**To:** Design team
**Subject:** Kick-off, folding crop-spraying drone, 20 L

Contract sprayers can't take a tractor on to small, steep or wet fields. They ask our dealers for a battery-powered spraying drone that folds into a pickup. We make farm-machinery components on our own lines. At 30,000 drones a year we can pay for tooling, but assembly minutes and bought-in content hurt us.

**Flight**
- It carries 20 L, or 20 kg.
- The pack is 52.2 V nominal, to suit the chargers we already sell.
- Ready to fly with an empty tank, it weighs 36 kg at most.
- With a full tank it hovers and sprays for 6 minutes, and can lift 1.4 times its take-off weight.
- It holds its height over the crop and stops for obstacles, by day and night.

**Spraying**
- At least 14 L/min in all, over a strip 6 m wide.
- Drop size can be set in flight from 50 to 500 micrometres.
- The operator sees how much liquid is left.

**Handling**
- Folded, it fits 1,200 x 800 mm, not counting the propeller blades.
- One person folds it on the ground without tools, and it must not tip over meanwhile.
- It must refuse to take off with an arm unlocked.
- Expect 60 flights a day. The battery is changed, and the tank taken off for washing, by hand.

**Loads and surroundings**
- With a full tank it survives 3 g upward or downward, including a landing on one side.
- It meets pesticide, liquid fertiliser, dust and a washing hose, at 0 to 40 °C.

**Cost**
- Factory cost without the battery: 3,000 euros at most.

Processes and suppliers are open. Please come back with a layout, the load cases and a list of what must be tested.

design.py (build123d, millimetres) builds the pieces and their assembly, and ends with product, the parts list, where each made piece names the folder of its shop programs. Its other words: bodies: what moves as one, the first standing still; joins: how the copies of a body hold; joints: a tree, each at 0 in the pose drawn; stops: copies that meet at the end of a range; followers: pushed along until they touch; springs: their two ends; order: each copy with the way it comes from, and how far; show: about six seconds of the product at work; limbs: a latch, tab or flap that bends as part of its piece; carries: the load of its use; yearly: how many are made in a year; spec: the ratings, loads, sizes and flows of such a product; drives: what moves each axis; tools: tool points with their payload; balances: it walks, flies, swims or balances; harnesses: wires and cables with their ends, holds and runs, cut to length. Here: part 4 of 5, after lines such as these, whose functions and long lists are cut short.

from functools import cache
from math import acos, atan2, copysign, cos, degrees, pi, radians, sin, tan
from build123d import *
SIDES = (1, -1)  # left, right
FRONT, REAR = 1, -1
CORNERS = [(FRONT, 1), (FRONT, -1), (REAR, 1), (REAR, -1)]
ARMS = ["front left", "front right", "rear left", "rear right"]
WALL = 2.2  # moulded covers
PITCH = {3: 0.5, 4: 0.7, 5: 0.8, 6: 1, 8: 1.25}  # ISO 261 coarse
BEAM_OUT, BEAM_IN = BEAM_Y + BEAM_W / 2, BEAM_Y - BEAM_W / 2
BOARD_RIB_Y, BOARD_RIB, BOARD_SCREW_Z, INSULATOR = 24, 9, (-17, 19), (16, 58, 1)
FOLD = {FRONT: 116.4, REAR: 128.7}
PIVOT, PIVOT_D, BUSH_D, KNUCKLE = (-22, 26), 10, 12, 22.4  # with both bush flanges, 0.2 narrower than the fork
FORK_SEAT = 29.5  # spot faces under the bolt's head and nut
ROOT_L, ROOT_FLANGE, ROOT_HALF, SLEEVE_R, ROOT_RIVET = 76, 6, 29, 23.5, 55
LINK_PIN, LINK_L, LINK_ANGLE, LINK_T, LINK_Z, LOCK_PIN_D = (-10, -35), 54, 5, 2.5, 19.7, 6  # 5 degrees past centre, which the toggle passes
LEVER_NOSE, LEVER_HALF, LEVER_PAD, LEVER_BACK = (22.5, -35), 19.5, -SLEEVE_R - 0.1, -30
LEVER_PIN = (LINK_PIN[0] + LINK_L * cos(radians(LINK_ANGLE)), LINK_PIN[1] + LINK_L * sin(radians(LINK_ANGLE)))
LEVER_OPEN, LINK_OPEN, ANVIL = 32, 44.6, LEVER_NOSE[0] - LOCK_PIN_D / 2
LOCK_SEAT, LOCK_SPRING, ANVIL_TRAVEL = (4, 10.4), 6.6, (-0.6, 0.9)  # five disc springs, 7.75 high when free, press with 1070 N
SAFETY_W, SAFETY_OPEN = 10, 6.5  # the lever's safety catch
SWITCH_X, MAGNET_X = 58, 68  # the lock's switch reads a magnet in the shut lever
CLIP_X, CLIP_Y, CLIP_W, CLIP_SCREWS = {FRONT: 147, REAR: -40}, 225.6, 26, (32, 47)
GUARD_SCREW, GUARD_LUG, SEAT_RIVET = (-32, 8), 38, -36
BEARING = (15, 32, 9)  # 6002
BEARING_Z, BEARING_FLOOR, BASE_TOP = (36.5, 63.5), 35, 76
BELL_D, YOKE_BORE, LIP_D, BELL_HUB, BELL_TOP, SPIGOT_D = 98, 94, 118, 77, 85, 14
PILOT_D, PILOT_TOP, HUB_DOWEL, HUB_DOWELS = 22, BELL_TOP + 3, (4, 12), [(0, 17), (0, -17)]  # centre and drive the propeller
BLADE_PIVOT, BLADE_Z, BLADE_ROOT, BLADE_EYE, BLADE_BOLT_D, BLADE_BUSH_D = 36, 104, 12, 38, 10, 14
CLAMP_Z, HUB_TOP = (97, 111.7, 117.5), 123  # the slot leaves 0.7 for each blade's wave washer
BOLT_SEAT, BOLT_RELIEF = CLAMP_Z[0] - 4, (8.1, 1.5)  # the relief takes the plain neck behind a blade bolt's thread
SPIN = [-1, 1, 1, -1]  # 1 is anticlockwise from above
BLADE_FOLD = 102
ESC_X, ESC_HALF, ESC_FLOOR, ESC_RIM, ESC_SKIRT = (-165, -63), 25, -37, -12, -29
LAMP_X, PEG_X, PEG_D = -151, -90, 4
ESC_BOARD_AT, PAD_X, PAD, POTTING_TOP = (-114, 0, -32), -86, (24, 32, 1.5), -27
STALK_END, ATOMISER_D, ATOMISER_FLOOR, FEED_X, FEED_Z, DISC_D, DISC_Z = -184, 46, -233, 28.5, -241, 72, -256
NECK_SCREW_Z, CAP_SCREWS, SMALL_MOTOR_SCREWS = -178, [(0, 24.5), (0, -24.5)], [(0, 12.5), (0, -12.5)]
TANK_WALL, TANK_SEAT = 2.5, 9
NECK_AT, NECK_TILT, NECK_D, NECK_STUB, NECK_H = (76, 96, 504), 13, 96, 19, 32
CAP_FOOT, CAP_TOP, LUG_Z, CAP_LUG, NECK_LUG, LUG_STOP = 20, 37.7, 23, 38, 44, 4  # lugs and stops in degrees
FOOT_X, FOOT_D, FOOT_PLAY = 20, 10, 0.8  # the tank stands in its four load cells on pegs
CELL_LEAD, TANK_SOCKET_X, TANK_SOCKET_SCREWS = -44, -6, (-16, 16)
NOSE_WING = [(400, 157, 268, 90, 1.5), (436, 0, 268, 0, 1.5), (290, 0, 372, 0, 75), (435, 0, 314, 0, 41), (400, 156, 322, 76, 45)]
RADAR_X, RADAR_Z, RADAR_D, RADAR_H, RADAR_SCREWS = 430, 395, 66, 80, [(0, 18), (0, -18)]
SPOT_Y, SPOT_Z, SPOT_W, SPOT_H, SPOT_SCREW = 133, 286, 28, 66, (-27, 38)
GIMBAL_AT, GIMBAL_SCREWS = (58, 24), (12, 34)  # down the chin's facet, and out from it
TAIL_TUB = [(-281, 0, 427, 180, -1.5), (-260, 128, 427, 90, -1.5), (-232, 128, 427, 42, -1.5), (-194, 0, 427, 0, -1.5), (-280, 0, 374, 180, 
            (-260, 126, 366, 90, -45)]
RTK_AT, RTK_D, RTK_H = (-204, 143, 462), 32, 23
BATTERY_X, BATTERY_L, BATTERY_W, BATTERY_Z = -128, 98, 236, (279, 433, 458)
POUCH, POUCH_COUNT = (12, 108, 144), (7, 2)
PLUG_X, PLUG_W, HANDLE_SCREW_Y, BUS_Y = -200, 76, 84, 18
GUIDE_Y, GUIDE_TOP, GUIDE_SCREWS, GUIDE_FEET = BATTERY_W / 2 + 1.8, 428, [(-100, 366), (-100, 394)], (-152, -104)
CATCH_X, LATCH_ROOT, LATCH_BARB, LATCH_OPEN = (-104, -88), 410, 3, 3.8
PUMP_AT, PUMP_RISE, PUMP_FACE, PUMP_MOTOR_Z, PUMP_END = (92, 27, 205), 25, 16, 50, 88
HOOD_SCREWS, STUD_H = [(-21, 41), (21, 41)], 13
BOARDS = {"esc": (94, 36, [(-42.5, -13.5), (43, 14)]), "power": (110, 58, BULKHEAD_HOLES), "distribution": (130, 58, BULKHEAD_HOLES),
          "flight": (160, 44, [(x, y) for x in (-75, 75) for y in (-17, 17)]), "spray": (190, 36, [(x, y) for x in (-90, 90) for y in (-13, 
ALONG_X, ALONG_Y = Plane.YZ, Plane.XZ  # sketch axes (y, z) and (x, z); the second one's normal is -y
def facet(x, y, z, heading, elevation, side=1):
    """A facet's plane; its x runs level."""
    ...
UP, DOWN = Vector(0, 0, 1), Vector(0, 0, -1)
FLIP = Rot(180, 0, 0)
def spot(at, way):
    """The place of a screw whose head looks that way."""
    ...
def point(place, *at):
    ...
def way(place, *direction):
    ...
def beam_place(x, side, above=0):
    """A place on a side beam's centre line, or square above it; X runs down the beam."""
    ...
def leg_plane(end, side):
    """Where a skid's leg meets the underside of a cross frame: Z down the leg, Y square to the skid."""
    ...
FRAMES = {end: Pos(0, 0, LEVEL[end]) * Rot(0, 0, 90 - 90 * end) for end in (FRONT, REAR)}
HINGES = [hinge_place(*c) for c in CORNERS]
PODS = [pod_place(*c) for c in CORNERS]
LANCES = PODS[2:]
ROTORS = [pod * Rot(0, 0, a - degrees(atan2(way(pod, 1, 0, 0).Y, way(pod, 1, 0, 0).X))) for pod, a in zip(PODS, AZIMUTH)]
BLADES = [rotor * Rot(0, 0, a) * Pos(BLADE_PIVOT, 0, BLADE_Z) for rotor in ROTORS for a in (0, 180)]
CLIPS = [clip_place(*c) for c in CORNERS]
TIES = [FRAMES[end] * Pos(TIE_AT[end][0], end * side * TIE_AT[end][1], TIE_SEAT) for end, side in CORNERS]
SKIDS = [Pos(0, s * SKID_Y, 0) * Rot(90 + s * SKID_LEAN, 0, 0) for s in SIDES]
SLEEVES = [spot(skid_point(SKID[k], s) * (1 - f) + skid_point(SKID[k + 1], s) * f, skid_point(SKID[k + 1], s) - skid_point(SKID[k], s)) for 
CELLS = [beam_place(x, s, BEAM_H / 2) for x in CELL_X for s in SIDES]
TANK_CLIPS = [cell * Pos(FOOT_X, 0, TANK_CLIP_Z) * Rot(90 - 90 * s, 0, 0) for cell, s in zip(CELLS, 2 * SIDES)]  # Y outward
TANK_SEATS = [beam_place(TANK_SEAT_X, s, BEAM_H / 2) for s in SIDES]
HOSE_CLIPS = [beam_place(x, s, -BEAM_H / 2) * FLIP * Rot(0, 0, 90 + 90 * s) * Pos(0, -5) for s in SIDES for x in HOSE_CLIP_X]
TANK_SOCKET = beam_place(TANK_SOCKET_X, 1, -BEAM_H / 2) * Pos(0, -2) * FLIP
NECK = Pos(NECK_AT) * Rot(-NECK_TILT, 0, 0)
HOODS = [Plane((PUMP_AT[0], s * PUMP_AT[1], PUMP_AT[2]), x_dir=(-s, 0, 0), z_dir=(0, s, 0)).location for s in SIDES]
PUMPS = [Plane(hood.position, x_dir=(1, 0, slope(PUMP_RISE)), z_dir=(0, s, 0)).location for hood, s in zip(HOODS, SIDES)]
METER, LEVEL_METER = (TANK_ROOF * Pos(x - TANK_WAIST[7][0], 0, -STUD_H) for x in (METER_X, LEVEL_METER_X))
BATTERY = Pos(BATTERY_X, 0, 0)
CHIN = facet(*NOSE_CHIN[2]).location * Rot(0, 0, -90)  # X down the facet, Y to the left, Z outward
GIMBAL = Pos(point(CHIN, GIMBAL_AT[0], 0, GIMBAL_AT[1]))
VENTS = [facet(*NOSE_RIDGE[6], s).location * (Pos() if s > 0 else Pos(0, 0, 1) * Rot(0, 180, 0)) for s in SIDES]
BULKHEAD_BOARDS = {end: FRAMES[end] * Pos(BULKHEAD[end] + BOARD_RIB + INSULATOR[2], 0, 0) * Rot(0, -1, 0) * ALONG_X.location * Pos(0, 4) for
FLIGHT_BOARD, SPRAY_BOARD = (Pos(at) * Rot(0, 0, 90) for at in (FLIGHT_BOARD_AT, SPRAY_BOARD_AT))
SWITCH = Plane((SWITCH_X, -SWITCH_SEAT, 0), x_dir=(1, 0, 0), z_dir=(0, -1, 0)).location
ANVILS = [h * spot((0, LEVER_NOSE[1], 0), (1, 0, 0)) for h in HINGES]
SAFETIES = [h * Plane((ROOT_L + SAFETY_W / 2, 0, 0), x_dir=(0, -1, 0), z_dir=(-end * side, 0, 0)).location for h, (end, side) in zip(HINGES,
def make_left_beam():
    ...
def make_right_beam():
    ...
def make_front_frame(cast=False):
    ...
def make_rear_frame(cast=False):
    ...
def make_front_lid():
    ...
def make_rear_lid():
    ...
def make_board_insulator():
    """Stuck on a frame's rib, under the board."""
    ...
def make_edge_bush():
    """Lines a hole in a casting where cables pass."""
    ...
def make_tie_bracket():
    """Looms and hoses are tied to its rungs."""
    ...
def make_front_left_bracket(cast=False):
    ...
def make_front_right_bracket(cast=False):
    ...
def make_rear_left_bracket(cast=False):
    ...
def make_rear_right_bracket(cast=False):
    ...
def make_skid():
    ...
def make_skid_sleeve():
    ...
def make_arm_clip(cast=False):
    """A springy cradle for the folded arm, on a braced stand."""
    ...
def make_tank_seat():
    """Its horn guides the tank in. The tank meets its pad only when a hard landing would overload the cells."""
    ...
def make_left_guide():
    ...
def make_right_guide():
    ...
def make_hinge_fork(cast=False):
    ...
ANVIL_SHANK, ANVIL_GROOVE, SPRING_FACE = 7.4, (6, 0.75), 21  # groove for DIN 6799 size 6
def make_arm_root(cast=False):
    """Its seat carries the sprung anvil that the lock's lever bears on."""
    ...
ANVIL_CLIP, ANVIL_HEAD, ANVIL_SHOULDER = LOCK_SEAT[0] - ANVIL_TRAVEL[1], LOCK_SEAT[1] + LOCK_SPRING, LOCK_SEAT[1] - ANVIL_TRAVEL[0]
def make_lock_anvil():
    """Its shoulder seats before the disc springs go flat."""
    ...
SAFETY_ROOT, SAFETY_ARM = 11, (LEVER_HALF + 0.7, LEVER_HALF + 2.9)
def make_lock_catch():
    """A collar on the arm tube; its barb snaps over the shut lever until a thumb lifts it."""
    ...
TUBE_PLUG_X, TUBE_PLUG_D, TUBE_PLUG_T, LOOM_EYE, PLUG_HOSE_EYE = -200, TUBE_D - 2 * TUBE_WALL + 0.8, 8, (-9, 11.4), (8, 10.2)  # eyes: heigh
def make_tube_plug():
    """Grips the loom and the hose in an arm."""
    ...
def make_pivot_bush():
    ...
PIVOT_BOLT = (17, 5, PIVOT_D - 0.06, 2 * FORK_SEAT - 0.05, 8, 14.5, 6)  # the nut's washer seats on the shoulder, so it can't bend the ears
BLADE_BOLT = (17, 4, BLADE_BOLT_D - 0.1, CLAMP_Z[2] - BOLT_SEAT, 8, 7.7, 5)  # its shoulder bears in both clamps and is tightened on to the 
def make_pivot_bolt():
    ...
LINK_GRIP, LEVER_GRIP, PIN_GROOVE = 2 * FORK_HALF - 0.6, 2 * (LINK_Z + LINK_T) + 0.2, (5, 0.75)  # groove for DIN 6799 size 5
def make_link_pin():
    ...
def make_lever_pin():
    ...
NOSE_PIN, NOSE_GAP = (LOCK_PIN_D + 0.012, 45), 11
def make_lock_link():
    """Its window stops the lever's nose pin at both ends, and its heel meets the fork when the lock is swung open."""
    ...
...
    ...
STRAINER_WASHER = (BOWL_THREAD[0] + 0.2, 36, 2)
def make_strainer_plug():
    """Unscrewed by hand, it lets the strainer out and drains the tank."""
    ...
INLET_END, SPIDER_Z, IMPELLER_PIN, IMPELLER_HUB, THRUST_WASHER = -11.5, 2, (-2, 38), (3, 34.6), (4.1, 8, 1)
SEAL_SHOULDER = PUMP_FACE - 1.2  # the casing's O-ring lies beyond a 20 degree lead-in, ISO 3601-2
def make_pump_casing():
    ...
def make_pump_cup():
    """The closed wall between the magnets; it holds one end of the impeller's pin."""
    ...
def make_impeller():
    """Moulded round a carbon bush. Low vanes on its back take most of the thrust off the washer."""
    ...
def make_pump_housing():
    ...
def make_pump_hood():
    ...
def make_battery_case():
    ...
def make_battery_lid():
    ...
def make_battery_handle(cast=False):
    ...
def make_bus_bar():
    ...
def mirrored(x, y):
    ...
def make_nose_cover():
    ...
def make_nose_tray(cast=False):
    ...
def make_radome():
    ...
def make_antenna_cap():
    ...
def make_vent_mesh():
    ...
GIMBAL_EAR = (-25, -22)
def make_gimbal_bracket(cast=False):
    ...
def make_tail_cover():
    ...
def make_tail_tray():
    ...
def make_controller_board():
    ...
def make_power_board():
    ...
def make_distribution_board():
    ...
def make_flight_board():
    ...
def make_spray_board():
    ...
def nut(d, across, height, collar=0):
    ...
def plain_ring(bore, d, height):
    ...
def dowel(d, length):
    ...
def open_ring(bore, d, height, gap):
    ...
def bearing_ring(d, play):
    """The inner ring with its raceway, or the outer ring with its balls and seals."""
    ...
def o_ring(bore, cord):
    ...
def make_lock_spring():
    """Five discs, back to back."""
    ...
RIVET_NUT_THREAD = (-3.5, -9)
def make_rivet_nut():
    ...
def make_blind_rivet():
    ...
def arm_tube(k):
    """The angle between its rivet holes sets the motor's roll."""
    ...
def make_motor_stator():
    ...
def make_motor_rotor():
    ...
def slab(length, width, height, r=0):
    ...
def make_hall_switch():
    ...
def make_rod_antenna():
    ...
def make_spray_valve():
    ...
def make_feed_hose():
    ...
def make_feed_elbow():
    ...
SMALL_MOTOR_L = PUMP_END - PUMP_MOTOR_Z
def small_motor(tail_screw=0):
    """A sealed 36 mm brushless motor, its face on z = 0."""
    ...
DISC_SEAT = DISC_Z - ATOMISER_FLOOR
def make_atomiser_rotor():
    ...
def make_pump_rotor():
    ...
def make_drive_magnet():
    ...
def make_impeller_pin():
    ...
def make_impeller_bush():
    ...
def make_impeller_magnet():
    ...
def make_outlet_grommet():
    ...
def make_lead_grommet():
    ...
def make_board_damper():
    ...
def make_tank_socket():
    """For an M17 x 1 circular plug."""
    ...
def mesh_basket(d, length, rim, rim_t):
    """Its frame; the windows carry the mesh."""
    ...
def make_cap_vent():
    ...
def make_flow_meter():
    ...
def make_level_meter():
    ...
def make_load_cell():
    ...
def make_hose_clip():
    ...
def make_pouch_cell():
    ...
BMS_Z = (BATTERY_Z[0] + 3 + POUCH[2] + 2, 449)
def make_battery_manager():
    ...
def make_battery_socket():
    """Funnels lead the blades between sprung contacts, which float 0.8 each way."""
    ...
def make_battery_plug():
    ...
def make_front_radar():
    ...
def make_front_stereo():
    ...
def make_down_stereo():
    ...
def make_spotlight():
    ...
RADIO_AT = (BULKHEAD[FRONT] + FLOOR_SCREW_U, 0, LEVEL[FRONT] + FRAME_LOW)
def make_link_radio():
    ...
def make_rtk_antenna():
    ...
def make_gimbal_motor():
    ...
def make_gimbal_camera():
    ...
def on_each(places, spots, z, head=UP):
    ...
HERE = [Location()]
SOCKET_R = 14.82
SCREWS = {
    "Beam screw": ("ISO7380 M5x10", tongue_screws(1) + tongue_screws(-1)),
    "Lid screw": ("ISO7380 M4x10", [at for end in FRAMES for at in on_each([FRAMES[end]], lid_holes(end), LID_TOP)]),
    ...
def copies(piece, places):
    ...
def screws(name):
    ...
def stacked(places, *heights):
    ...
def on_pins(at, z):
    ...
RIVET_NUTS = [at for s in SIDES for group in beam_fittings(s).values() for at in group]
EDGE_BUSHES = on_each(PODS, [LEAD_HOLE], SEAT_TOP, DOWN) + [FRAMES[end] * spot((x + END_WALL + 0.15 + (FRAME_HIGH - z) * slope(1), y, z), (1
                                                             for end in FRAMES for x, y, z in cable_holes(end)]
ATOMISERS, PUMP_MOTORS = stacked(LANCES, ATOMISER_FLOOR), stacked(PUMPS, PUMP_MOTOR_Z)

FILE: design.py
TEE = Plane((PUMP_AT[0], 0, PUMP_AT[2]), x_dir=(1, 0, 0), z_dir=(0, 1, 0)).location
STRAINER = TEE * TEE_AXIS.location
REAR_RADAR = facet(*TAIL_TUB[0]).location * Pos(0, -28, -WALL) * FLIP
GIMBAL_MOTOR = CHIN * Plane((GIMBAL_AT[0], GIMBAL_EAR[1], GIMBAL_AT[1]), x_dir=(1, 0, 0), z_dir=(0, 1, 0)).location
SPOTLIGHTS = [Pos(NOSE_WING[1][0], s * SPOT_Y, SPOT_Z) for s in SIDES]
RTKS = on_each(HERE, mirrored(*RTK_AT[:2]), RTK_AT[2])

if __name__ == "__main__":
    assembly = Compound(children=[
        FRAMES[FRONT] * make_front_frame(),  # Front frame-1
        FRAMES[REAR] * make_rear_frame(),  # Rear frame-1
        beam_place(0, 1) * make_left_beam(),  # Left beam-1
        beam_place(0, -1) * make_right_beam(),  # Right beam-1
        FRAMES[FRONT] * make_front_lid(),  # Front lid-1
        FRAMES[REAR] * make_rear_lid(),  # Rear lid-1
        *copies(make_board_insulator(), [at * Pos(s * BOARD_RIB_Y, 0, -INSULATOR[2]) for at in BULKHEAD_BOARDS.values() for s in SIDES]),  # Board insulator
        *copies(make_rivet_nut(), RIVET_NUTS),  # Rivet nut
        *copies(make_edge_bush(), EDGE_BUSHES),  # Edge bush
        leg_plane(FRONT, 1).location * make_front_left_bracket(),  # Front left bracket-1
        leg_plane(FRONT, -1).location * make_front_right_bracket(),  # Front right bracket-1
        leg_plane(REAR, 1).location * make_rear_left_bracket(),  # Rear left bracket-1
        leg_plane(REAR, -1).location * make_rear_right_bracket(),  # Rear right bracket-1
        *copies(make_skid(), SKIDS),  # Skid
        *copies(make_skid_sleeve(), SLEEVES),  # Skid sleeve
        *copies(nut(5, 8, 4.7, 6.2), [at * Pos(0, 0, -2 * SOCKET_R) * FLIP for at in SCREWS["Skid bolt"][1]]),  # Skid nut
        *copies(make_tie_bracket(), TIES),  # Tie bracket
        *copies(make_arm_clip(), CLIPS),  # Arm clip
        *copies(make_tank_seat(), TANK_SEATS),  # Tank seat
        *copies(make_load_cell(), CELLS),  # Load cell
        *copies(make_lead_grommet(), [at * Pos(CELL_LEAD, 0) for at in CELLS]),  # Lead grommet
        TANK_SOCKET * make_tank_socket(),  # Tank socket-1
        *copies(make_hose_clip(), HOSE_CLIPS),  # Hose clip
        Location() * make_left_guide(),  # Left guide-1
        Location() * make_right_guide(),  # Right guide-1
        *copies(make_hinge_fork(), HINGES),  # Hinge fork
        *copies(make_arm_root(), HINGES),  # Arm root
        *copies(make_lock_anvil(), ANVILS),  # Lock anvil
        *copies(make_lock_spring(), stacked(ANVILS, LOCK_SEAT[1])),  # Lock spring
        *copies(open_ring(ANVIL_GROOVE[0], 12, 0.7, 5.3), stacked(ANVILS, ANVIL_CLIP - 0.72)),  # Anvil clip
        *copies(make_lock_catch(), SAFETIES),  # Lock catch
        *copies(make_pivot_bush(), [h * spot((*PIVOT, s * KNUCKLE), (0, 0, s)) for h in HINGES for s in SIDES]),  # Pivot bush
        *copies(make_pivot_bolt(), on_pins(PIVOT, FORK_SEAT)),  # Pivot bolt
        *copies(plain_ring(8.4, 16, 1.6), on_pins(PIVOT, -FORK_SEAT - 1.6)),  # Pivot washer
        *copies(nut(8, 13, 6.8, 9.2), [at * FLIP for at in on_pins(PIVOT, -FORK_SEAT - 1.6)]),  # Pivot nut

        *copies(make_lock_link(), [h * Pos(*LINK_PIN, z) * Rot(0, 0, LINK_ANGLE) for h in HINGES for z in (LINK_Z, -LINK_Z - LINK_T)]),  # Lock link
        *copies(make_link_spacer(), on_pins(LINK_PIN, 0)),  # Link spacer
        *copies(make_lock_lever(), HINGES),  # Lock lever
        *copies(dowel(*NOSE_PIN), on_pins(LEVER_NOSE, -NOSE_PIN[1] / 2)),  # Nose pin
        *copies(make_link_pin(), on_pins(LINK_PIN, LINK_GRIP / 2)),  # Link pin
        *copies(make_lever_pin(), on_pins(LEVER_PIN, LEVER_GRIP / 2)),  # Lever pin
        *copies(open_ring(5, 11, 0.7, 4.1), on_pins(LINK_PIN, -LINK_GRIP / 2 - 0.72) + on_pins(LEVER_PIN, -LEVER_GRIP / 2 - 0.72)),  # Pin clip
        *copies(make_hall_switch(), [h * SWITCH for h in HINGES]),  # Arm switch
        *copies(plain_ring(0, 5, 2), [h * spot((MAGNET_X, LEVER_PAD - 0.2, 0), (0, -1, 0)) for h in HINGES]),  # Arm magnet
        PODS[0] * arm_tube(0),  # Front left tube-1
        PODS[1] * arm_tube(1),  # Front right tube-1
        PODS[2] * arm_tube(2),  # Rear left tube-1
        PODS[3] * arm_tube(3),  # Rear right tube-1
        *copies(make_blind_rivet(), [h * spot((ROOT_RIVET, 0, s * SLEEVE_R), (0, 0, s)) for h in HINGES for s in SIDES]),  # Root rivet
        *copies(make_blind_rivet(), on_each(PODS, [(SEAT_RIVET, 0)], SLEEVE_R)),  # Seat rivet
        *copies(make_tube_plug(), [pod * ALONG_X.offset(TUBE_PLUG_X - TUBE_PLUG_T / 2).location for pod in PODS]),  # Tube plug
        *copies(make_motor_seat(), PODS),  # Motor seat
        *copies(make_seat_cap(), PODS),  # Seat cap
        *copies(make_left_guard(), PODS),  # Left guard
        *copies(make_right_guard(), PODS),  # Right guard
        *copies(make_controller_case(), PODS),  # Controller case
        *copies(make_controller_cover(), PODS),  # Controller cover
        *copies(make_controller_board(), [pod * Pos(ESC_BOARD_AT) for pod in PODS]),  # Controller board
        *copies(make_potting(), PODS),  # Potting
        *copies(slab(*PAD), [pod * Pos(PAD_X, 0, ESC_BOARD_AT[2] - PAD[2]) for pod in PODS]),  # Thermal pad
        *copies(make_lamp_lens(), [pod * Pos(LAMP_X, 0, ESC_FLOOR) for pod in PODS[:2]]),  # Front lens
        *copies(make_lamp_lens(), [pod * Pos(LAMP_X, 0, ESC_FLOOR) for pod in PODS[2:]]),  # Rear lens
        *copies(make_motor_base(), PODS),  # Motor base
        *copies(make_motor_stator(), PODS),  # Motor stator
        *copies(make_motor_rotor(), ROTORS),  # Motor rotor
        *copies(make_motor_bell(), ROTORS),  # Motor bell
        *copies(make_motor_shaft(), ROTORS),  # Motor shaft
        *copies(make_bearing_spacer(), ROTORS),  # Bearing spacer
        *copies(bearing_ring(BEARING[0], 0), stacked(PODS, *BEARING_Z)),  # Bearing inner ring
        *copies(bearing_ring(BEARING[1], 0.04), stacked(PODS, *BEARING_Z)),  # Bearing outer ring
        *copies(plain_ring(26.6, 31.5, BEARING_Z[0] - BEARING_FLOOR), stacked(PODS, BEARING_FLOOR)),  # Wave spring
        *copies(open_ring(28, CIRCLIP[0] - 0.1, 1.2, 6), stacked(PODS, BEARING_Z[1] + BEARING[2] + 0.02)),  # Circlip
        *copies(plain_ring(6.4, 18, 1.6), stacked(PODS, BEARING_Z[0] - 1.6, PILOT_TOP)),  # Shaft washer
        *copies(dowel(*HUB_DOWEL), on_each(ROTORS, HUB_DOWELS, BELL_HUB)),  # Hub dowel
        *copies(make_lower_clamp(), ROTORS),  # Lower clamp
        *copies(make_upper_clamp(), ROTORS),  # Upper clamp
        *copies(make_anticlockwise_blade(), [at for k, at in enumerate(BLADES) if SPIN[k // 2] > 0]),  # Anticlockwise blade
        *copies(make_clockwise_blade(), [at for k, at in enumerate(BLADES) if SPIN[k // 2] < 0]),  # Clockwise blade
        *copies(make_anticlockwise_spar(), [at for k, at in enumerate(BLADES) if SPIN[k // 2] > 0]),  # Anticlockwise spar
        *copies(make_clockwise_spar(), [at for k, at in enumerate(BLADES) if SPIN[k // 2] < 0]),  # Clockwise spar
        *copies(make_blade_washer(), stacked(BLADES, -BLADE_ROOT / 2 - BLADE_WASHER[2], BLADE_ROOT / 2)),  # Blade washer
        *copies(make_blade_bush(), BLADES),  # Blade bush
        *copies(plain_ring(10.5, 24, 0.5), stacked(BLADES, BLADE_ROOT / 2 + BLADE_WASHER[2])),  # Blade spring
        *copies(make_blade_bolt(), stacked(BLADES, CLAMP_Z[2] - BLADE_Z)),  # Blade bolt
        *copies(make_rod_antenna(), PODS[:2]),  # Rod antenna
        *copies(make_spray_valve(), LANCES),  # Spray valve
        *copies(make_lance_stalk(), LANCES),  # Lance stalk
        *copies(make_lance_boot(), LANCES),  # Lance boot
        *copies(make_feed_hose(), LANCES),  # Feed hose
        *copies(make_feed_elbow(), LANCES),  # Feed elbow
        *copies(make_atomiser_housing(), LANCES),  # Atomiser housing
        *copies(make_atomiser_cap(), LANCES),  # Atomiser cap
        *copies(small_motor(), ATOMISERS),  # Atomiser motor
        *copies(make_atomiser_rotor(), ATOMISERS),  # Atomiser rotor
        *copies(make_upper_disc(), LANCES),  # Upper disc
        *copies(make_lower_disc(), LANCES),  # Lower disc
        *copies(nut(4, 7, 3.2, 5), on_each(LANCES, [(0, 0)], DISC_Z, DOWN)),  # Disc nut
        Location() * make_tank(),  # Tank-1
        NECK * make_filler_neck(),  # Filler neck-1
        NECK * make_tank_cap(),  # Tank cap-1
        NECK * Pos(0, 0, NECK_H - GASKET_SQUEEZE) * make_cap_gasket(),  # Cap gasket-1
        NECK * Pos(0, 0, CAP_TOP) * make_cap_vent(),  # Cap vent-1
        NECK * Pos(0, 0, NECK_H + GASKET[2] - GASKET_SQUEEZE) * FLIP * nut(12, 18, 6),  # Vent nut-1
        *copies(make_tank_stud(), stacked(SCREWS["Stud screw"][1], -3 - STUD_H)),  # Tank stud
        spot(OUTLET, (1, 0, 0)) * make_outlet_grommet(),  # Outlet grommet-1
        NECK * Pos(0, 0, BASKET_SEAT + 1.5) * FLIP * mesh_basket(82, 60, 88, 1.5),  # Filler basket-1
        *copies(make_tank_foot(), [cell * Pos(FOOT_X, 0, TANK_SEAT) * FLIP for cell in CELLS]),  # Tank foot
        *copies(make_tank_clip(), TANK_CLIPS),  # Tank clip
        STRAINER * Pos(0, 0, BOWL[0]) * mesh_basket(20, BOWL[1] - BOWL[0] - BOWL_THREAD[2], BOWL_BORE - 1.2, 3),  # Strainer-1
        STRAINER * Pos(0, 0, BOWL[1]) * plain_ring(*STRAINER_WASHER),  # Strainer washer-1
        STRAINER * Pos(0, 0, BOWL[1] + STRAINER_WASHER[2]) * make_strainer_plug(),  # Strainer plug-1
        *copies(make_seal_collar(), stacked(PUMPS, TEE_HALF - PUMP_AT[1])),  # Seal collar
        TEE * make_outlet_tee(),  # Outlet tee-1
        *copies(o_ring(17.6, 2), stacked(PUMPS, TEE_HALF - PUMP_AT[1] - 1.35)),  # Inlet seal
        *copies(make_pump_casing(), PUMPS),  # Pump casing
        *copies(o_ring(37.5, 1.8), stacked(PUMPS, SEAL_SHOULDER - 1.1)),  # Casing seal
        *copies(make_pump_cup(), PUMPS),  # Pump cup
        *copies(make_impeller_pin(), PUMPS),  # Impeller pin
        *copies(plain_ring(*THRUST_WASHER), stacked(PUMPS, SPIDER_Z)),  # Thrust washer
        *copies(make_impeller(), PUMPS),  # Impeller
        *copies(make_impeller_bush(), PUMPS),  # Impeller bush
        *copies(make_impeller_magnet(), stacked(PUMPS, 19)),  # Impeller magnet
        *copies(make_drive_magnet(), PUMP_MOTORS),  # Drive magnet
        *copies(make_pump_housing(), PUMPS),  # Pump housing
        *copies(small_motor(4), PUMP_MOTORS),  # Pump motor
        *copies(make_pump_rotor(), PUMP_MOTORS),  # Pump rotor
        *copies(make_pump_hood(), HOODS),  # Pump hood
        METER * make_flow_meter(),  # Flow meter-1
        LEVEL_METER * make_level_meter(),  # Level meter-1
        BATTERY * make_battery_case(),  # Battery case-1
        BATTERY * make_battery_lid(),  # Battery lid-1
        BATTERY * Pos(0, 0, BATTERY_Z[2]) * make_battery_handle(),  # Battery handle-1
        *copies(make_pouch_cell(), [BATTERY * Pos(0, 0, BATTERY_Z[0] + 3) * at for at in GridLocations(POUCH[0], POUCH[1] + 1, *POUCH_COUNT)]),  # Pouch cell
        BATTERY * make_battery_manager(),  # Battery manager-1
        *copies(make_bus_bar(), [Pos(PLUG_X - 6, s * BUS_Y, BMS_Z[1]) for s in SIDES]),  # Bus bar
        Location() * make_battery_socket(),  # Battery socket-1
        Location() * make_battery_plug(),  # Battery plug-1
        BULKHEAD_BOARDS[REAR] * make_power_board(),  # Power board-1
        BULKHEAD_BOARDS[FRONT] * make_distribution_board(),  # Distribution board-1
        FLIGHT_BOARD * make_flight_board(),  # Flight board-1
        *copies(make_board_damper(), on_each([FLIGHT_BOARD], BOARDS["flight"][2], 0)),  # Board damper
        SPRAY_BOARD * make_spray_board(),  # Spray board-1
        Pos(RADIO_AT) * make_link_radio(),  # Link radio-1
        Location() * make_nose_cover(),  # Nose cover-1
        Location() * make_nose_tray(),  # Nose tray-1
        *copies(make_vent_mesh(), VENTS),  # Vent mesh
        Pos(RADAR_X, 0, RADAR_Z) * make_front_radar(),  # Front radar-1
        Pos(RADAR_X, 0, RADAR_Z) * make_radome(),  # Radome-1
        Location() * make_front_stereo(),  # Front stereo camera-1
        Location() * make_down_stereo(),  # Down stereo camera-1
        *copies(make_spotlight(), SPOTLIGHTS),  # Spotlight
        CHIN * make_gimbal_bracket(),  # Gimbal bracket-1
        GIMBAL_MOTOR * make_gimbal_motor(),  # Gimbal motor-1
        GIMBAL * make_gimbal_camera(),  # Gimbal camera-1
        *copies(nut(3, 5.5, 2.4, 4), on_each([CHIN], [(x, 0) for x in GIMBAL_SCREWS], -WALL, DOWN)),  # Chin nut
        Location() * make_tail_cover(),  # Tail cover-1
        Location() * make_tail_tray(),  # Tail tray-1
        REAR_RADAR * slab(80, 40, 9, 4),  # Rear radar-1
        *copies(make_rtk_antenna(), RTKS),  # RTK antenna
        *copies(nut(12, 18, 6), [at * Pos(0, 0, -WALL) * FLIP for at in RTKS]),  # Antenna nut
        *copies(make_antenna_cap(), RTKS),  # Antenna cap
        *screws("Beam screw"),  # Beam screw
        *screws("Lid screw"),  # Lid screw
        *screws("Fork screw"),  # Fork screw
        *screws("Switch screw"),  # Switch screw
        *screws("Tie screw"),  # Tie screw
        *screws("Bracket screw"),  # Bracket screw
        *screws("Skid bolt"),  # Skid bolt
        *screws("Clip screw"),  # Clip screw
        *screws("Guide screw"),  # Guide screw
        *screws("Cell screw"),  # Cell screw
        *screws("Seat screw"),  # Seat screw
        *screws("Hose clip screw"),  # Hose clip screw
        *screws("Socket screw"),  # Socket screw
        *screws("Motor screw"),  # Motor screw
        *screws("Clamp screw"),  # Clamp screw
        *screws("Shaft screw"),  # Shaft screw
        *screws("Hub screw"),  # Hub screw
        *screws("Controller screw"),  # Controller screw
        *screws("Cover screw"),  # Cover screw
        *screws("Guard screw"),  # Guard screw
        *screws("Lance screw"),  # Lance screw
        *screws("Valve screw"),  # Valve screw
        *screws("Atomiser screw"),  # Atomiser screw
        *screws("Neck screw"),  # Neck screw
        *screws("Small motor screw"),  # Small motor screw
        *screws("Pump screw"),  # Pump screw
        *screws("Hood screw"),  # Hood screw
        *screws("Stud screw"),  # Stud screw
        *screws("Handle screw"),  # Handle screw
        *screws("Plug screw"),  # Plug screw
        *screws("Bulkhead screw"),  # Bulkhead screw
        *screws("Radio screw"),  # Radio screw
        *screws("Damper screw"),  # Damper screw
        *screws("Board screw"),  # Board screw
        *screws("Radar screw"),  # Radar screw
        *screws("Sensor screw"),  # Sensor screw
        *screws("Gimbal screw"),  # Gimbal screw
        *screws("Chin screw"),  # Chin screw
        *screws("Shell screw"),  # Shell screw
        *screws("Nose screw"),  # Nose screw
    ])


# ---------------------------------------------------------------- Pieces

def made(material, finish, *names, **more):
    return {name: {"folder": name.lower().replace(" ", "_"), "material": material, "finish": finish, **more} for name in names}


def bought(what, material, finish, grams, **more):
    return {"bought": what, "material": material, "finish": finish, "grams": grams, **more}


def thread(d, start, end, male=False, pitch=None):
    return {"male": male, "d": d, "pitch": pitch or PITCH[d], "from": list(start), "to": list(end)}


def bolt_thread(sizes):
    return [thread(sizes[4], (0, 0, -sizes[3]), (0, 0, -sizes[3] - sizes[5]), True)]


A380, NYLON, STAINLESS = "aluminium A380", "PA6-GF30", "stainless steel 304"
BLACK, GRAPHITE, DARK, GREY, ANODISED = "#26282b paint", "#45464a paint", "#303236 plastic", "#a9afb3 plastic", "dark grey anodised aluminium"
MOTOR = "frameless brushless outrunner motor 88x28, 59 rpm/V, 52 V 4600 W"
PUMP_MOTOR = "sealed brushless motor with built-in driver, 52 V 120 W, 13000 rpm"
ATOMISER_MOTOR = "sealed brushless motor with built-in driver, 52 V 250 W, 14000 rpm"
CAMERA = "FPV camera on a direct-drive gimbal motor with magnetic encoder, 12 V 4 W"
COUPLING = "magnetic pump coupling, encapsulated, 0.25 N m"
FACE_THREADS = [thread(3, (*at, 0), (*at, 7)) for at in SMALL_MOTOR_SCREWS] + [thread(4, (0, 0, SMALL_MOTOR_L), (0, 0, SMALL_MOTOR_L - 7))]
PIECES = {
    **made(A380, BLACK, "Front frame", "Rear frame", "Hinge fork", "Arm root", "Lock lever", "Motor seat", "Seat cap", "Controller case", "Motor base", "Motor bell",
           *(f"{arm.capitalize()} bracket" for arm in ARMS)),
    **made(A380, "#303236 paint", "Atomiser cap"),
    **made("aluminium 6063-T6", "#55504e paint", "Left beam", "Right beam"),
    **made("aluminium 6061-T6", BLACK, "Skid"),
    **made("aluminium 5052-H32", BLACK, "Front lid", "Rear lid"),
    **made("aluminium 6061-T6", "aluminium", "Bearing spacer", "Link spacer"),
    **made("aluminium 7075-T6", ANODISED, "Upper clamp"),
    **made("aluminium 7075-T6", ANODISED, "Lower clamp", threads=[thread(BLADE_BOLT[4], (*at, BOLT_SEAT - BOLT_RELIEF[1]), (*at, BELL_TOP)) for at in BLADE_SPOTS]),
    **made("stainless steel 303", "stainless steel", "Motor shaft"),
    **made(STAINLESS, "stainless steel", "Link pin", "Lever pin", "Lock link", "Tie bracket"),
    **made(STAINLESS, "stainless steel", "Pivot bolt", threads=bolt_thread(PIVOT_BOLT)),
    **made(STAINLESS, "stainless steel", "Blade bolt", threads=bolt_thread(BLADE_BOLT)),
    **made("stainless steel 420", "stainless steel", "Lock anvil"),
    **made("stainless spring steel 301", "stainless steel", "Tank clip", flexible=True),
    **made("copper", "tin", "Bus bar"),
    **made(NYLON, "#24262a plastic", "Anticlockwise blade", "Clockwise blade", "Anticlockwise spar", "Clockwise spar"),
    **made(NYLON, DARK, "Left guard", "Right guard", "Controller cover", "Lance stalk", "Atomiser housing", "Tank seat", "Pump housing", "Pump hood",
           "Gimbal bracket", "Battery handle", "Arm clip"),
    **made(NYLON, "#4c4c4c plastic", "Left guide", "Right guide"),
    **made("acetal (POM)", "#d8dad6 plastic", "Upper disc", "Lower disc"),
    **made("PET", "white plastic", "Blade washer", "Board insulator"),
    **made("rubber EPDM", "black rubber", "Skid sleeve", "Lance boot", "Tube plug"),
    **made("foam", "black rubber", "Cap gasket"),  # closed-cell EPDM sponge
    **made("PA6", "black plastic", "Edge bush", "Lock catch"),
    **made("PC", "#e8483c plastic", "Front lens", folder="lamp_lens"),
    **made("PC", "#35d08c plastic", "Rear lens", folder="lamp_lens"),
    **made("HDPE", "#eeeae2 plastic", "Tank", "Filler neck", "Tank stud", "Tank foot"),
    **made("PP", "#55575a plastic", "Tank cap"),
    **made("PP-GF30", "black plastic", "Seal collar", "Pump casing", "Pump cup", "Impeller"),
    **made("PP-GF30", "black plastic", "Outlet tee", threads=[thread(BOWL_THREAD[0], (BOWL[1], 0, 0), (BOWL[1] - BOWL_THREAD[2], 0, 0), False, BOWL_THREAD[1])]),
    **made("PC-ABS V0", "#5b5d5f plastic", "Battery case", "Battery lid"),
    **made("ASA", GREY, "Nose cover", "Nose tray", "Tail cover", "Tail tray", "Radome", "Antenna cap"),
    **made("fabric", "black fabric", "Vent mesh"),  # laminated with a waterproof PTFE membrane
    **made("FR4", "green plastic", "Controller board", "Power board", "Distribution board", "Flight board", "Spray board"),
    **{name: {"bought": size + (" A2" if size.startswith("TAPPING") or name in ("Skid bolt", "Chin screw") else " A2 with locking patch"), "material": STAINLESS}
       for name, (size, _) in SCREWS.items()},
    **{f"{name} nut": {"bought": f"ISO10511 M{d}", "material": STAINLESS} for name, d in (("Skid", 5), ("Pivot", 8), ("Disc", 4), ("Chin", 3))},
    **dict.fromkeys(("Antenna nut", "Vent nut"), {"bought": "ISO4035 M12x1", "material": STAINLESS}),
    "Lock spring": bought("five stainless disc springs DIN 2093 A20 in series, 7.75 high when free", "stainless spring steel 301", "stainless steel", 10),
    "Nose pin": bought("hardened dowel pin ISO 8734 6 x 45", "stainless steel 420", "stainless steel", 10),
    "Anvil clip": {"bought": "DIN6799 6"}, "Pivot washer": {"bought": "ISO7089 M8", "material": STAINLESS},
    "Rivet nut": bought("countersunk blind rivet nut M4", "aluminium 5052-H32", "aluminium", 0.5, set=True, threads=[thread(4, *((0, 0, z) for z in RIVET_NUT_THREAD))]),
    "Pin clip": {"bought": "DIN6799 5"}, "Arm magnet": {"bought": "MAGNET 5x2"},
    "Hub dowel": {"bought": "ISO2338 4x12"},
    "Blade spring": bought("curved preload spring 10.5 x 24 x 0.5, 1.8 high when free, 130 N fitted", "stainless spring steel 301", "stainless steel", 1.4),
    "Blade bush": bought("bronze plain bearing 10 x 14 x 12, ISO 4379", "phosphor bronze", "brass", 8),
    "Bearing inner ring": {"bought": "BEARING 6002"}, "Bearing outer ring": {"bought": "BEARING 6002"},
    "Inlet seal": {"bought": "ORING 17.6x2", "material": "rubber FKM"}, "Casing seal": {"bought": "ORING 37.5x1.8", "material": "rubber FKM"},
    "Pivot bush": bought("polymer flanged plain bearing 10 x 12 x 10, ISO 3547", "acetal (POM)", "#d8dad6 plastic", 0.7),
    "Shaft washer": bought("washer ISO 7093 M6", STAINLESS, "stainless steel", 3),
    "Wave spring": bought("bearing preload wave washer 26.6 x 31.5, 3 high when free", "stainless spring steel 301", "stainless steel", 1),
    "Circlip": bought("internal circlip DIN 472 32 x 1.2", "stainless spring steel 301", "stainless steel", 2, flexible=True),
    **dict.fromkeys(("Root rivet", "Seat rivet"), bought("blind rivet 4 x 10", STAINLESS, "stainless steel", 1, set=True)),
    **{f"{arm.capitalize()} tube": bought("carbon fibre tube 40 x 36, cut and slotted", "carbon fibre", "#1f2226 plastic", 240) for arm in ARMS},
    "Arm switch": bought("sealed Hall switch 12 V", "PA6", "black plastic", 4, threads=[thread(3, (0, 0, 0), (0, 0, -7))]),
    "Motor stator": bought(MOTOR, "electrical steel M270-35A", "copper", 900),
    "Motor rotor": bought(MOTOR, "steel C45", "#6c6c6a paint", 330),
    "Thermal pad": bought("self-adhesive thermal pad 24 x 32 x 1.5", "silicone", "grey rubber", 3),
    "Potting": bought("clear two-part silicone potting compound", "silicone", "clear", 26),
    "Rod antenna": bought("rod antenna 2.4 and 5.8 GHz", "ASA", "black plastic", 30),
    "Spray valve": bought("solenoid valve 12 V 4 W, normally closed", "PP", "black plastic", 95),
    "Feed hose": bought("preformed nylon hose 8 x 6", "PA6", "#dfe3e0 plastic", 7, flexible=True),
    "Feed elbow": bought("push-in stem elbow for 8 mm hose", "PA6", "black plastic", 3),
    "Atomiser motor": bought(ATOMISER_MOTOR, STAINLESS, BLACK, 150, threads=FACE_THREADS[:2]),
    "Atomiser rotor": bought(ATOMISER_MOTOR, STAINLESS, "stainless steel", 8, threads=[thread(4, (0, 0, DISC_SEAT + 0.3), (0, 0, DISC_SEAT - 6), True)]),
    "Pump motor": bought(PUMP_MOTOR, STAINLESS, BLACK, 150, threads=FACE_THREADS),
    "Pump rotor": bought(PUMP_MOTOR, STAINLESS, "stainless steel", 6),
    "Drive magnet": bought(COUPLING, STAINLESS, "stainless steel", 55),
    "Impeller magnet": bought(COUPLING, "PP", "black plastic", 18),
    "Impeller pin": bought("ground alumina pin 4 x 40", "ceramic", "white plastic", 2),
    "Impeller bush": bought("carbon graphite plain bearing 4 x 8, cut to length", "graphite", "black plastic", 2),
    "Thrust washer": bought("alumina thrust washer 4.1 x 8 x 1", "ceramic", "white plastic", 0.15),
    "Outlet grommet": bought("top-hat tank grommet 18 x 22", "rubber EPDM", "black rubber", 2),
    "Board damper": bought("anti-vibration grommet M3 with spacer sleeve", "silicone", "blue rubber", 0.2),
    "Lead grommet": bought("cable grommet 4.4 x 7", "rubber EPDM", "black rubber", 0.2),
    "Tank socket": bought("sealed M17 flange socket, 12 pins, 63 V 3.6 A, with leads", "zinc", "nickel", 22),
    "Strainer plug": bought("wing screw plug M30x1.5", "PP", "black plastic", 8,
                            threads=[thread(BOWL_THREAD[0], (0, 0, 0), (0, 0, -BOWL_THREAD[2] - STRAINER_WASHER[2]), True, BOWL_THREAD[1])]),
    "Strainer": bought("line strainer element 20 x 44, 50 mesh", "PP", "blue plastic", 4),
    "Strainer washer": bought("flat sealing washer 30 x 36 x 2", "rubber FKM", "black rubber", 1),
    "Filler basket": bought("filler basket strainer 82 x 60, 20 mesh", "PP", "black plastic", 15),
    "Cap vent": bought("tank breather valve M12x1 with sealing lip", "PP", "black plastic", 3, threads=[thread(12, (0, 0, 0), (0, 0, -10), True, 1)]),
    "Flow meter": bought("two-channel electromagnetic flow meter 12 V 2 W, 0.25 to 12 L/min", "PP", "black plastic", 210),
    "Level meter": bought("sealed ultrasonic level meter 12 V 0.3 W", "PVC", "black plastic", 15),
    "Load cell": bought("planar beam load cell 20 kg, loaded either way, with cross-drilled eye", "aluminium 7075-T6", "aluminium", 20),
    "Hose clip": bought("nylon P-clip 10", "PA6", "black plastic", 1),
    "Pouch cell": bought("lithium pouch cell 3.73 V 15.5 Ah", "aluminium 1050-H14", "aluminium", 400),
    "Battery manager": bought("battery management unit (BMS) 14S 250 A with protection, fuse, thermistor, current sensor, CAN, pre-charge and power switch", "FR4", "green plastic", 260),
    "Battery socket": bought("12-blade battery socket 60 V 250 A with two data contacts", "phosphor bronze", "black plastic", 55),  # bronze contacts in a PBT body
    "Battery plug": bought("12-blade battery plug 60 V 250 A with two data contacts and face seal", "PBT-GF30", "brass", 70),  # brass blades in a PBT body
    "Link radio": bought("control and video link radio module 12 V 8 W", "aluminium 6063-T6", "aluminium", 60),
    "Front radar": bought("rotating phased-array radar 12 V 12 W", "aluminium 6063-T6", BLACK, 260, threads=[thread(3, (*at, 0), (*at, 8)) for at in RADAR_SCREWS]),
    "Rear radar": bought("flat phased-array radar 12 V 4 W", "PC", "black plastic", 70),
    "Front stereo camera": bought("stereo camera module, 96 mm base, 12 V 3 W", "aluminium 6063-T6", BLACK, 75),
    "Down stereo camera": bought("stereo camera module, 144 mm base, 12 V 3 W", "aluminium 6063-T6", BLACK, 70),
    "Spotlight": bought("twin LED spotlight 12 V 8 W", "aluminium 6063-T6", BLACK, 65, inside="white plastic"),
    "RTK antenna": bought("RTK satellite antenna with receiver 12 V 1 W", "PC", "black plastic", 35, threads=[thread(12, (0, 0, 0), (0, 0, -10), True, 1)]),
    "Gimbal motor": bought(CAMERA, "aluminium 6061-T6", BLACK, 25, threads=[thread(3, (x, 0, 0), (x, 0, 6)) for x in (-7, 7)]),
    "Gimbal camera": bought(CAMERA, "aluminium 6061-T6", GRAPHITE, 55),
}


# ---------------------------------------------------------------- Bodies, joints and joins

def each(k, *pieces, n=1):
    """The copies that belong to the k-th of several like sub-assemblies, n of each piece."""
    return [f"{piece}-{k * n + j + 1}" for piece in pieces for j in range(n)]


def blade_copy(k, j, piece="blade"):
    return f"{'Anticlockwise' if SPIN[k] > 0 else 'Clockwise'} {piece}-{2 * SPIN[:k].count(SPIN[k]) + j + 1}"


TUBES = [f"{arm.capitalize()} tube-1" for arm in ARMS]
BODIES, JOINTS, JOINS, DRIVES, STOPS, LIMBS, FOLLOWERS, SPRINGS = {"frame": ["Front frame-1"]}, [], [], [], [], [], [], []


def hinge(name, on, members, place, axis=(0, 0, 1), **more):
    BODIES[name] = members
    JOINTS.append({"name": name, "type": "hinge", "on": on, "moves": name, "at": place.position, "axis": way(place, *axis), **more})


def drive(joint, by, rated, peak, rpm):
    DRIVES.append({"joint": joint, "by": by, "rated": rated, "peak": peak, "speed": 6 * rpm, "brake": False})


def join(kind, first, others):
    JOINS.extend([other, first, kind] for other in others)


def unlocked(arm):
    return {f"{arm} catch": SAFETY_OPEN, f"{arm} link": -LINK_OPEN}


def stowed(k, angle):
    """Both blades folded side by side, pointing that many degrees off the arm's tip, away from the fold."""
    across = way(PODS[k].inverse() * ROTORS[k], 0, 1, 0)
    turn = -angle * CORNERS[k][0] * CORNERS[k][1] - degrees(atan2(across.Y, across.X))
    return {f"{ARMS[k]} rotor": round(SPIN[k] * turn), f"{ARMS[k]} blade 1": 85, f"{ARMS[k]} blade 2": -85}

for k, (arm, (end, side)) in enumerate(zip(ARMS, CORNERS)):
    one = lambda piece: f"{piece}-{k + 1}"
    lance = each(k - 2, "Spray valve", "Lance stalk", "Lance boot", "Feed hose", "Feed elbow", "Atomiser housing", "Atomiser cap", "Atomiser motor", "Rear lens")
    tip = each(k, "Rod antenna", "Front lens") if end == FRONT else lance + each(k - 2, "Valve screw", "Small motor screw", "Atomiser screw", "Neck screw", n=2)
    first = stowed(k, 160) if end == FRONT else {**stowed(k - 2, 0), **unlocked(ARMS[k - 2]), f"{ARMS[k - 2]} arm": FOLD[FRONT], **stowed(k, 0)}
    hinge(f"{arm} arm", "frame",
          [TUBES[k]] + each(k, "Arm root", "Lock spring", "Lock catch", "Arm switch", "Switch screw", "Tube plug", "Seat rivet", "Motor seat", "Seat cap", "Left guard", "Right guard",
                            "Controller case", "Controller cover", "Controller board", "Thermal pad", "Potting", "Motor base", "Edge bush", "Motor stator", "Wave spring", "Circlip")
          + each(k, "Motor screw", "Cover screw", n=4) + tip
          + each(k, "Pivot bush", "Root rivet", "Bearing outer ring", "Clamp screw", "Controller screw", "Guard screw", "Lance screw", n=2),
          HINGES[k] * Pos(*PIVOT), range=[0, FOLD[end]], after={**first, **unlocked(arm)}, holds_by=each(k, "Nose pin", "Lock anvil"))
    # Lever and links swing together: pulled by its handle, the lever turns on its nose, which stays on the root's rest until the windows' ends lift it off
    hinge(f"{arm} link", "frame", each(k, "Lock link", n=2), HINGES[k] * Pos(*LINK_PIN), range=[-LINK_OPEN, 0],
          after={f"{arm} catch": SAFETY_OPEN}, holds_by="hand")
    hinge(f"{arm} lever", f"{arm} link", each(k, "Lock lever", "Lever pin", "Nose pin", "Arm magnet") + each(k + 4, "Pin clip"), HINGES[k] * Pos(*LEVER_PIN), range=[-LEVER_OPEN, 0],
          after={f"{arm} catch": SAFETY_OPEN}, holds_by=each(k, "Lock lever", "Lock catch"))
    FOLLOWERS.append({"joint": f"{arm} lever", "between": [*each(k, "Lock lever", "Arm root"), f"{arm} catch"], "toward": -1})
    anvil = f"{arm} anvil"
    BODIES[anvil] = each(k, "Lock anvil", "Anvil clip")
    JOINTS.append({"name": anvil, "type": "slide", "on": f"{arm} arm", "moves": anvil, "at": point(ANVILS[k], 0, 0, LOCK_SEAT[1]), "axis": way(ANVILS[k], 0, 0, 1), "range": ANVIL_TRAVEL})
    STOPS += [{"joint": anvil, "at": at, "between": each(k, piece, "Arm root")} for at, piece in zip(ANVIL_TRAVEL, ("Lock anvil", "Anvil clip"))]
    FOLLOWERS.append({"joint": anvil, "between": each(k, "Lock anvil", "Nose pin"), "toward": 1})
    SPRINGS.append({"copy": one("Lock spring"), "from": [f"{arm} arm", point(ANVILS[k], 0, 0, LOCK_SEAT[1])], "to": [anvil, point(ANVILS[k], 0, 0, ANVIL_HEAD)]})
    LIMBS.append({"name": f"{arm} catch", "of": one("Lock catch"), "box": [[SAFETY_ROOT + 3.5, LEVER_HALF - 2, -SAFETY_W], [50, SAFETY_ARM[1] + 1, SAFETY_W]],
                  "at": point(SAFETIES[k], SAFETY_ROOT, sum(SAFETY_ARM) / 2, 0), "axis": way(SAFETIES[k], 0, 0, 1), "range": [0, SAFETY_OPEN]})
    hinge(f"{arm} rotor", f"{arm} arm",
          each(k, "Motor bell", "Motor rotor", "Motor shaft", "Bearing spacer", "Lower clamp", "Upper clamp") + each(k, "Hub screw", "Blade washer", n=4)
          + each(k, "Bearing inner ring", "Shaft washer", "Shaft screw", "Hub dowel", "Blade bolt", "Blade spring", n=2), PODS[k] * Pos(0, 0, BEARING_Z[1]), (0, 0, SPIN[k]))
    for j in range(2):
        hinge(f"{arm} blade {j + 1}", f"{arm} rotor", [blade_copy(k, j), blade_copy(k, j, "spar"), *each(2 * k + j, "Blade bush")], BLADES[2 * k + j], range=[-BLADE_FOLD, BLADE_FOLD],
              holds_by=[f"Blade washer-{4 * k + 2 * j + 2}", blade_copy(k, j)])
        join("overmould", f"Blade bush-{2 * k + j + 1}", [blade_copy(k, j, "spar"), blade_copy(k, j)])
        join("overmould", blade_copy(k, j, "spar"), [blade_copy(k, j)])
    drive(f"{arm} rotor", each(k, "Motor stator", "Motor rotor"), 7, 17, 2500)
    STOPS += [{"joint": f"{arm} arm", "at": 0, "between": each(k, "Arm root", "Hinge fork")}, {"joint": f"{arm} arm", "at": FOLD[end], "between": [TUBES[k], one("Arm clip")]}]
    STOPS.append({"joint": f"{arm} link", "at": -LINK_OPEN, "between": [f"Lock link-{2 * k + 1}", one("Hinge fork")]})
    for j, s in enumerate(SIDES):
        x, (y0, y1) = CLIP_Y - BEAM_OUT, sorted((s * 10, s * 29))
        LIMBS.append({"name": f"{arm} jaw {j + 1}", "of": one("Arm clip"), "box": [[x - 25, y0, -CLIP_W], [x + 29, y1, CLIP_W]], "at": point(CLIPS[k], x - 22, s * 10, 0),
                      "axis": way(CLIPS[k], 0, 0, s), "range": [0, 6.6]})
        FOLLOWERS.append({"joint": f"{arm} jaw {j + 1}", "between": [one("Arm clip"), TUBES[k]], "toward": -1})
    join("glue", TUBES[k], each(k, "Arm root", "Lock catch"))
    join("glue", one("Lock lever"), each(k, "Arm magnet"))
    join("press", one("Arm root"), each(k, "Pivot bush", n=2))
    join("press", one("Lock lever"), each(k, "Lever pin", "Nose pin"))
    join("press", TUBES[k], each(k, "Tube plug"))
    join("clamp", TUBES[k], each(k, "Motor seat", "Seat cap"))
    join("glue", one("Motor base"), each(k, "Motor stator", "Edge bush"))
    join("glue", one("Motor bell"), each(k, "Motor rotor"))
    join("press", one("Motor bell"), each(k, "Hub dowel", n=2))
    join("press", one("Motor shaft"), each(k, "Motor bell") + each(k, "Bearing inner ring", n=2))
    join("glue", one("Controller case"), each(k, "Potting", "Thermal pad"))
    join("glue", one("Controller case"), each(k, "Front lens") if end == FRONT else each(k - 2, "Rear lens"))

for k, side in enumerate(("left", "right")):
    one = lambda piece: f"{piece}-{k + 1}"
    hinge(f"{side} atomiser", f"rear {side} arm", each(k, "Atomiser rotor", "Lower disc", "Upper disc", "Disc nut"), ATOMISERS[k])
    hinge(f"{side} pump", "frame", each(k, "Pump rotor", "Drive magnet", "Impeller magnet", "Impeller", "Impeller bush"), PUMP_MOTORS[k])  # coupled by magnets, one body
    drive(f"{side} atomiser", each(k, "Atomiser motor", "Atomiser rotor"), 0.15, 0.26, 14000)  # full speed to 4.7 L/min; 8300 rpm, for coarse drops, at 8 L/min
    drive(f"{side} pump", each(k, "Pump motor", "Pump rotor"), 0.075, 0.15, 13000)
    join("weld", one("Lower disc"), each(k, "Upper disc"))
    join("press", one("Lance stalk"), each(k, "Lance boot"))
    join("glue", one("Atomiser cap"), each(k, "Feed elbow"))
    join("press", one("Feed hose"), each(k, "Feed elbow", "Spray valve"))  # push-in fittings with grab ring and O-ring
    join("press", one("Pump rotor"), each(k, "Drive magnet"))
    join("overmould", one("Impeller bush"), each(k, "Impeller"))
    join("weld", one("Impeller"), each(k, "Impeller magnet"))
    join("overmould", one("Impeller pin"), each(k, "Pump cup"))
    join("press", one("Skid"), each(k, "Skid sleeve", n=2))
    join("solder", one("Bus bar"), ["Battery manager-1", "Battery socket-1"])
    y0, y1 = sorted(SIDES[k] * (GUIDE_Y + y) for y in (-LATCH_BARB - 0.5, 3.5))
    LIMBS.append({"name": f"{side} battery latch", "of": f"{side.capitalize()} guide-1", "box": [[CATCH_X[0] - 1, y0, LATCH_ROOT + 1], [CATCH_X[1] + 1, y1, BATTERY_Z[2] + 10]],
                  "at": [sum(CATCH_X) / 2, SIDES[k] * (GUIDE_Y + 1.4), LATCH_ROOT + 1], "axis": [-SIDES[k], 0, 0], "range": [0, LATCH_OPEN]})
    join("glue", one("RTK antenna"), each(k, "Antenna cap"))

hinge("camera tilt", "frame", ["Gimbal camera-1"], GIMBAL, (0, 1, 0), range=[0, 90])
drive("camera tilt", ["Gimbal motor-1", "Gimbal camera-1"], 0.03, 0.06, 15)
hinge("tank cap", "frame", ["Tank cap-1", "Cap gasket-1", "Cap vent-1", "Vent nut-1"], NECK * Pos(0, 0, LUG_Z), range=[0, 90 - CAP_LUG - LUG_STOP], holds_by=["Cap gasket-1", "Filler neck-1"])
POUCHES = each(0, "Pouch cell", n=POUCH_COUNT[0] * POUCH_COUNT[1])
# The battery is sealed, and is changed whole
BODIES["battery"] = each(0, "Battery case", "Battery lid", "Battery handle", "Battery manager", "Battery socket") + each(0, "Bus bar", "Handle screw", n=2) + POUCHES
JOINTS.append({"name": "battery", "type": "slide", "on": "frame", "moves": "battery", "at": [BATTERY_X, 0, BATTERY_Z[1]], "axis": UP, "range": [0, 200], "comes_out": True,
               "after": {f"{side} battery latch": LATCH_OPEN for side in ("left", "right")},
               "holds_by": "hand"})  # let go, it drops back on to the ledges, where the latches catch it
STOPS.append({"joint": "battery", "at": 0, "between": ["Battery case-1", "Left guide-1"]})
join("glue", "Battery case-1", POUCHES)
join("solder", "Battery manager-1", POUCHES)
join("weld", "Battery case-1", ["Battery lid-1"])
join("glue", "Battery lid-1", ["Battery socket-1"])  # potted, which closes the lid's snout and seals the button
join("solder", "Power board-1", ["Battery plug-1"])
JOINS += [[*each(k, "Tank foot", "Load cell"), "rests"] for k in range(4)]
JOINS += [[*each(k, "Tank clip", "Load cell"), "snap"] for k in range(4)]  # through each foot's peg, so the tank can't lift
join("weld", "Tank-1", ["Filler neck-1", *each(0, "Tank stud", n=8), *each(0, "Tank foot", n=4)])
join("press", "Tank-1", ["Outlet grommet-1"])
join("weld", "Outlet tee-1", each(0, "Seal collar", n=2))
join("rests", "Filler neck-1", ["Filler basket-1"])
join("press", "Tank cap-1", ["Cap gasket-1"])
for k, frame in enumerate(("Front frame-1", "Rear frame-1")):
    join("glue", frame, ["Left beam-1", "Right beam-1", *each(k + 1, "Edge bush", n=4), *each(k, "Board insulator", n=2)])
join("glue", "Nose cover-1", each(0, "Vent mesh", n=2))
join("glue", "Front radar-1", ["Radome-1"])
join("glue", "Tail tray-1", ["Rear radar-1"])


# ---------------------------------------------------------------- Order of assembly

def put(names, source=None, travel=60, **more):
    return {"put": [names] if isinstance(names, str) else names, **({"from": source, "travel": travel} if source is not None else {}), **more}


def group(name, steps, source=None, travel=60, **more):
    return [{"group": name, "steps": steps}, put("@" + name, source, travel, **more)]


def by_heads(name, places, travel, first=0, count=None, aside=None):
    """Steps that bring these fasteners from the side of their heads, those of one direction together."""
    steps = {}
    for j in range(first, first + (count or len(places))):
        steps.setdefault(tuple(round(v, 5) + 0 for v in way(places[j], 0, 0, 1)), []).append(f"{name}-{j + 1}")
    return [put(names, head, travel) if aside is None else put(names, path=[Vector(head) * travel, aside]) for head, names in steps.items()]


def screwed(name, first=0, count=None, well=0, aside=None):
    size, places = SCREWS[name]
    return by_heads(name, places, float(size.split("x")[1]) + 2 + well, first, count, aside)


def frame_steps():
    aft, top = way(beam_place(0, 1), -1, 0, 0), way(beam_place(0, 1), 0, 0, 1)
    steps = [put("Front frame-1"), put(["Left beam-1", "Right beam-1"], aft), put("Rear frame-1", aft), *screwed("Beam screw"),
             *by_heads("Rivet nut", RIVET_NUTS, 14), put(each(1, "Edge bush", n=4), (1, 0, 0), 7), put(each(2, "Edge bush", n=4), (-1, 0, 0), 7),
             put(each(0, "Tie bracket", n=4), UP, 70), *screwed("Tie screw", well=60),
             put(each(0, "Load cell", n=4) + each(0, "Tank seat", n=2), top), *screwed("Cell screw"), *screwed("Seat screw"),
             put(each(0, "Hose clip", n=4), -top, 20), *screwed("Hose clip screw"),
             put(each(0, "Lead grommet", n=4), top, 10), put("Tank socket-1", -top, 20), *screwed("Socket screw"),
             *(put(each(k, "Arm clip"), (0, s, 0)) for k, (_, s) in enumerate(CORNERS)), *screwed("Clip screw")]
    for k, h in enumerate(HINGES):
        steps += [put(each(k, "Hinge fork"), way(h, 1, 0, 0)), *screwed("Fork screw", 4 * k, 4)]
    for k, s in enumerate(SIDES):
        skid = [put(each(k, "Skid")), *(put(name, along=f"Skid-{k + 1}") for name in each(k, "Skid sleeve", n=2))]
        for j in (k, k + 2):
            skid += [put(f"{ARMS[j].capitalize()} bracket-1", -leg_plane(*CORNERS[j]).z_dir), *screwed("Skid bolt", j, 1),
                     put(each(j, "Skid nut"), way(SCREWS["Skid bolt"][1][j], 0, 0, -1), 12)]
        steps += group(f"skid {k + 1}", skid, DOWN)
    return steps + [*screwed("Bracket screw", 0, 6, aside=(-90, 0, 0)), *screwed("Bracket screw", 6, 6, aside=(90, 0, -30)),
                    put("Left guide-1", (0, -1, 0), 30), put("Right guide-1", (0, 1, 0), 30), *screwed("Guide screw", well=20),
                    *(put(each(k, "Board insulator", n=2), (end, 0, 0), 15) for k, end in enumerate(FRAMES)),
                    put("Distribution board-1", (1, 0, 0), 15), put("Power board-1", (-1, 0, 0), 15), *screwed("Bulkhead screw"),
                    put("Link radio-1", DOWN), *screwed("Radio screw")]


def motor_steps(k):
    up = way(PODS[k], 0, 0, 1)
    lower, upper = (each(2 * k + j, "Bearing inner ring", "Bearing outer ring") for j in range(2))
    spindle = [put(each(k, "Motor shaft")), put(upper, -up), put(each(k, "Bearing spacer"), -up), put(lower, -up), put(each(2 * k, "Shaft washer"), -up), *screwed("Shaft screw", 2 * k, 1)]
    return [put(each(k, "Motor base")), put(each(k, "Edge bush"), -up), put(each(k, "Wave spring"), up), *group(f"spindle {k + 1}", spindle, up), put(each(k, "Circlip"), up), put(each(k, "Motor stator"), up),
            *group(f"bell {k + 1}", [put(each(k, "Motor bell")), put(each(k, "Hub dowel", n=2), up), put(each(k, "Motor rotor"), -up)], up),
            put(each(2 * k + 1, "Shaft washer"), up), *screwed("Shaft screw", 2 * k + 1, 1)]
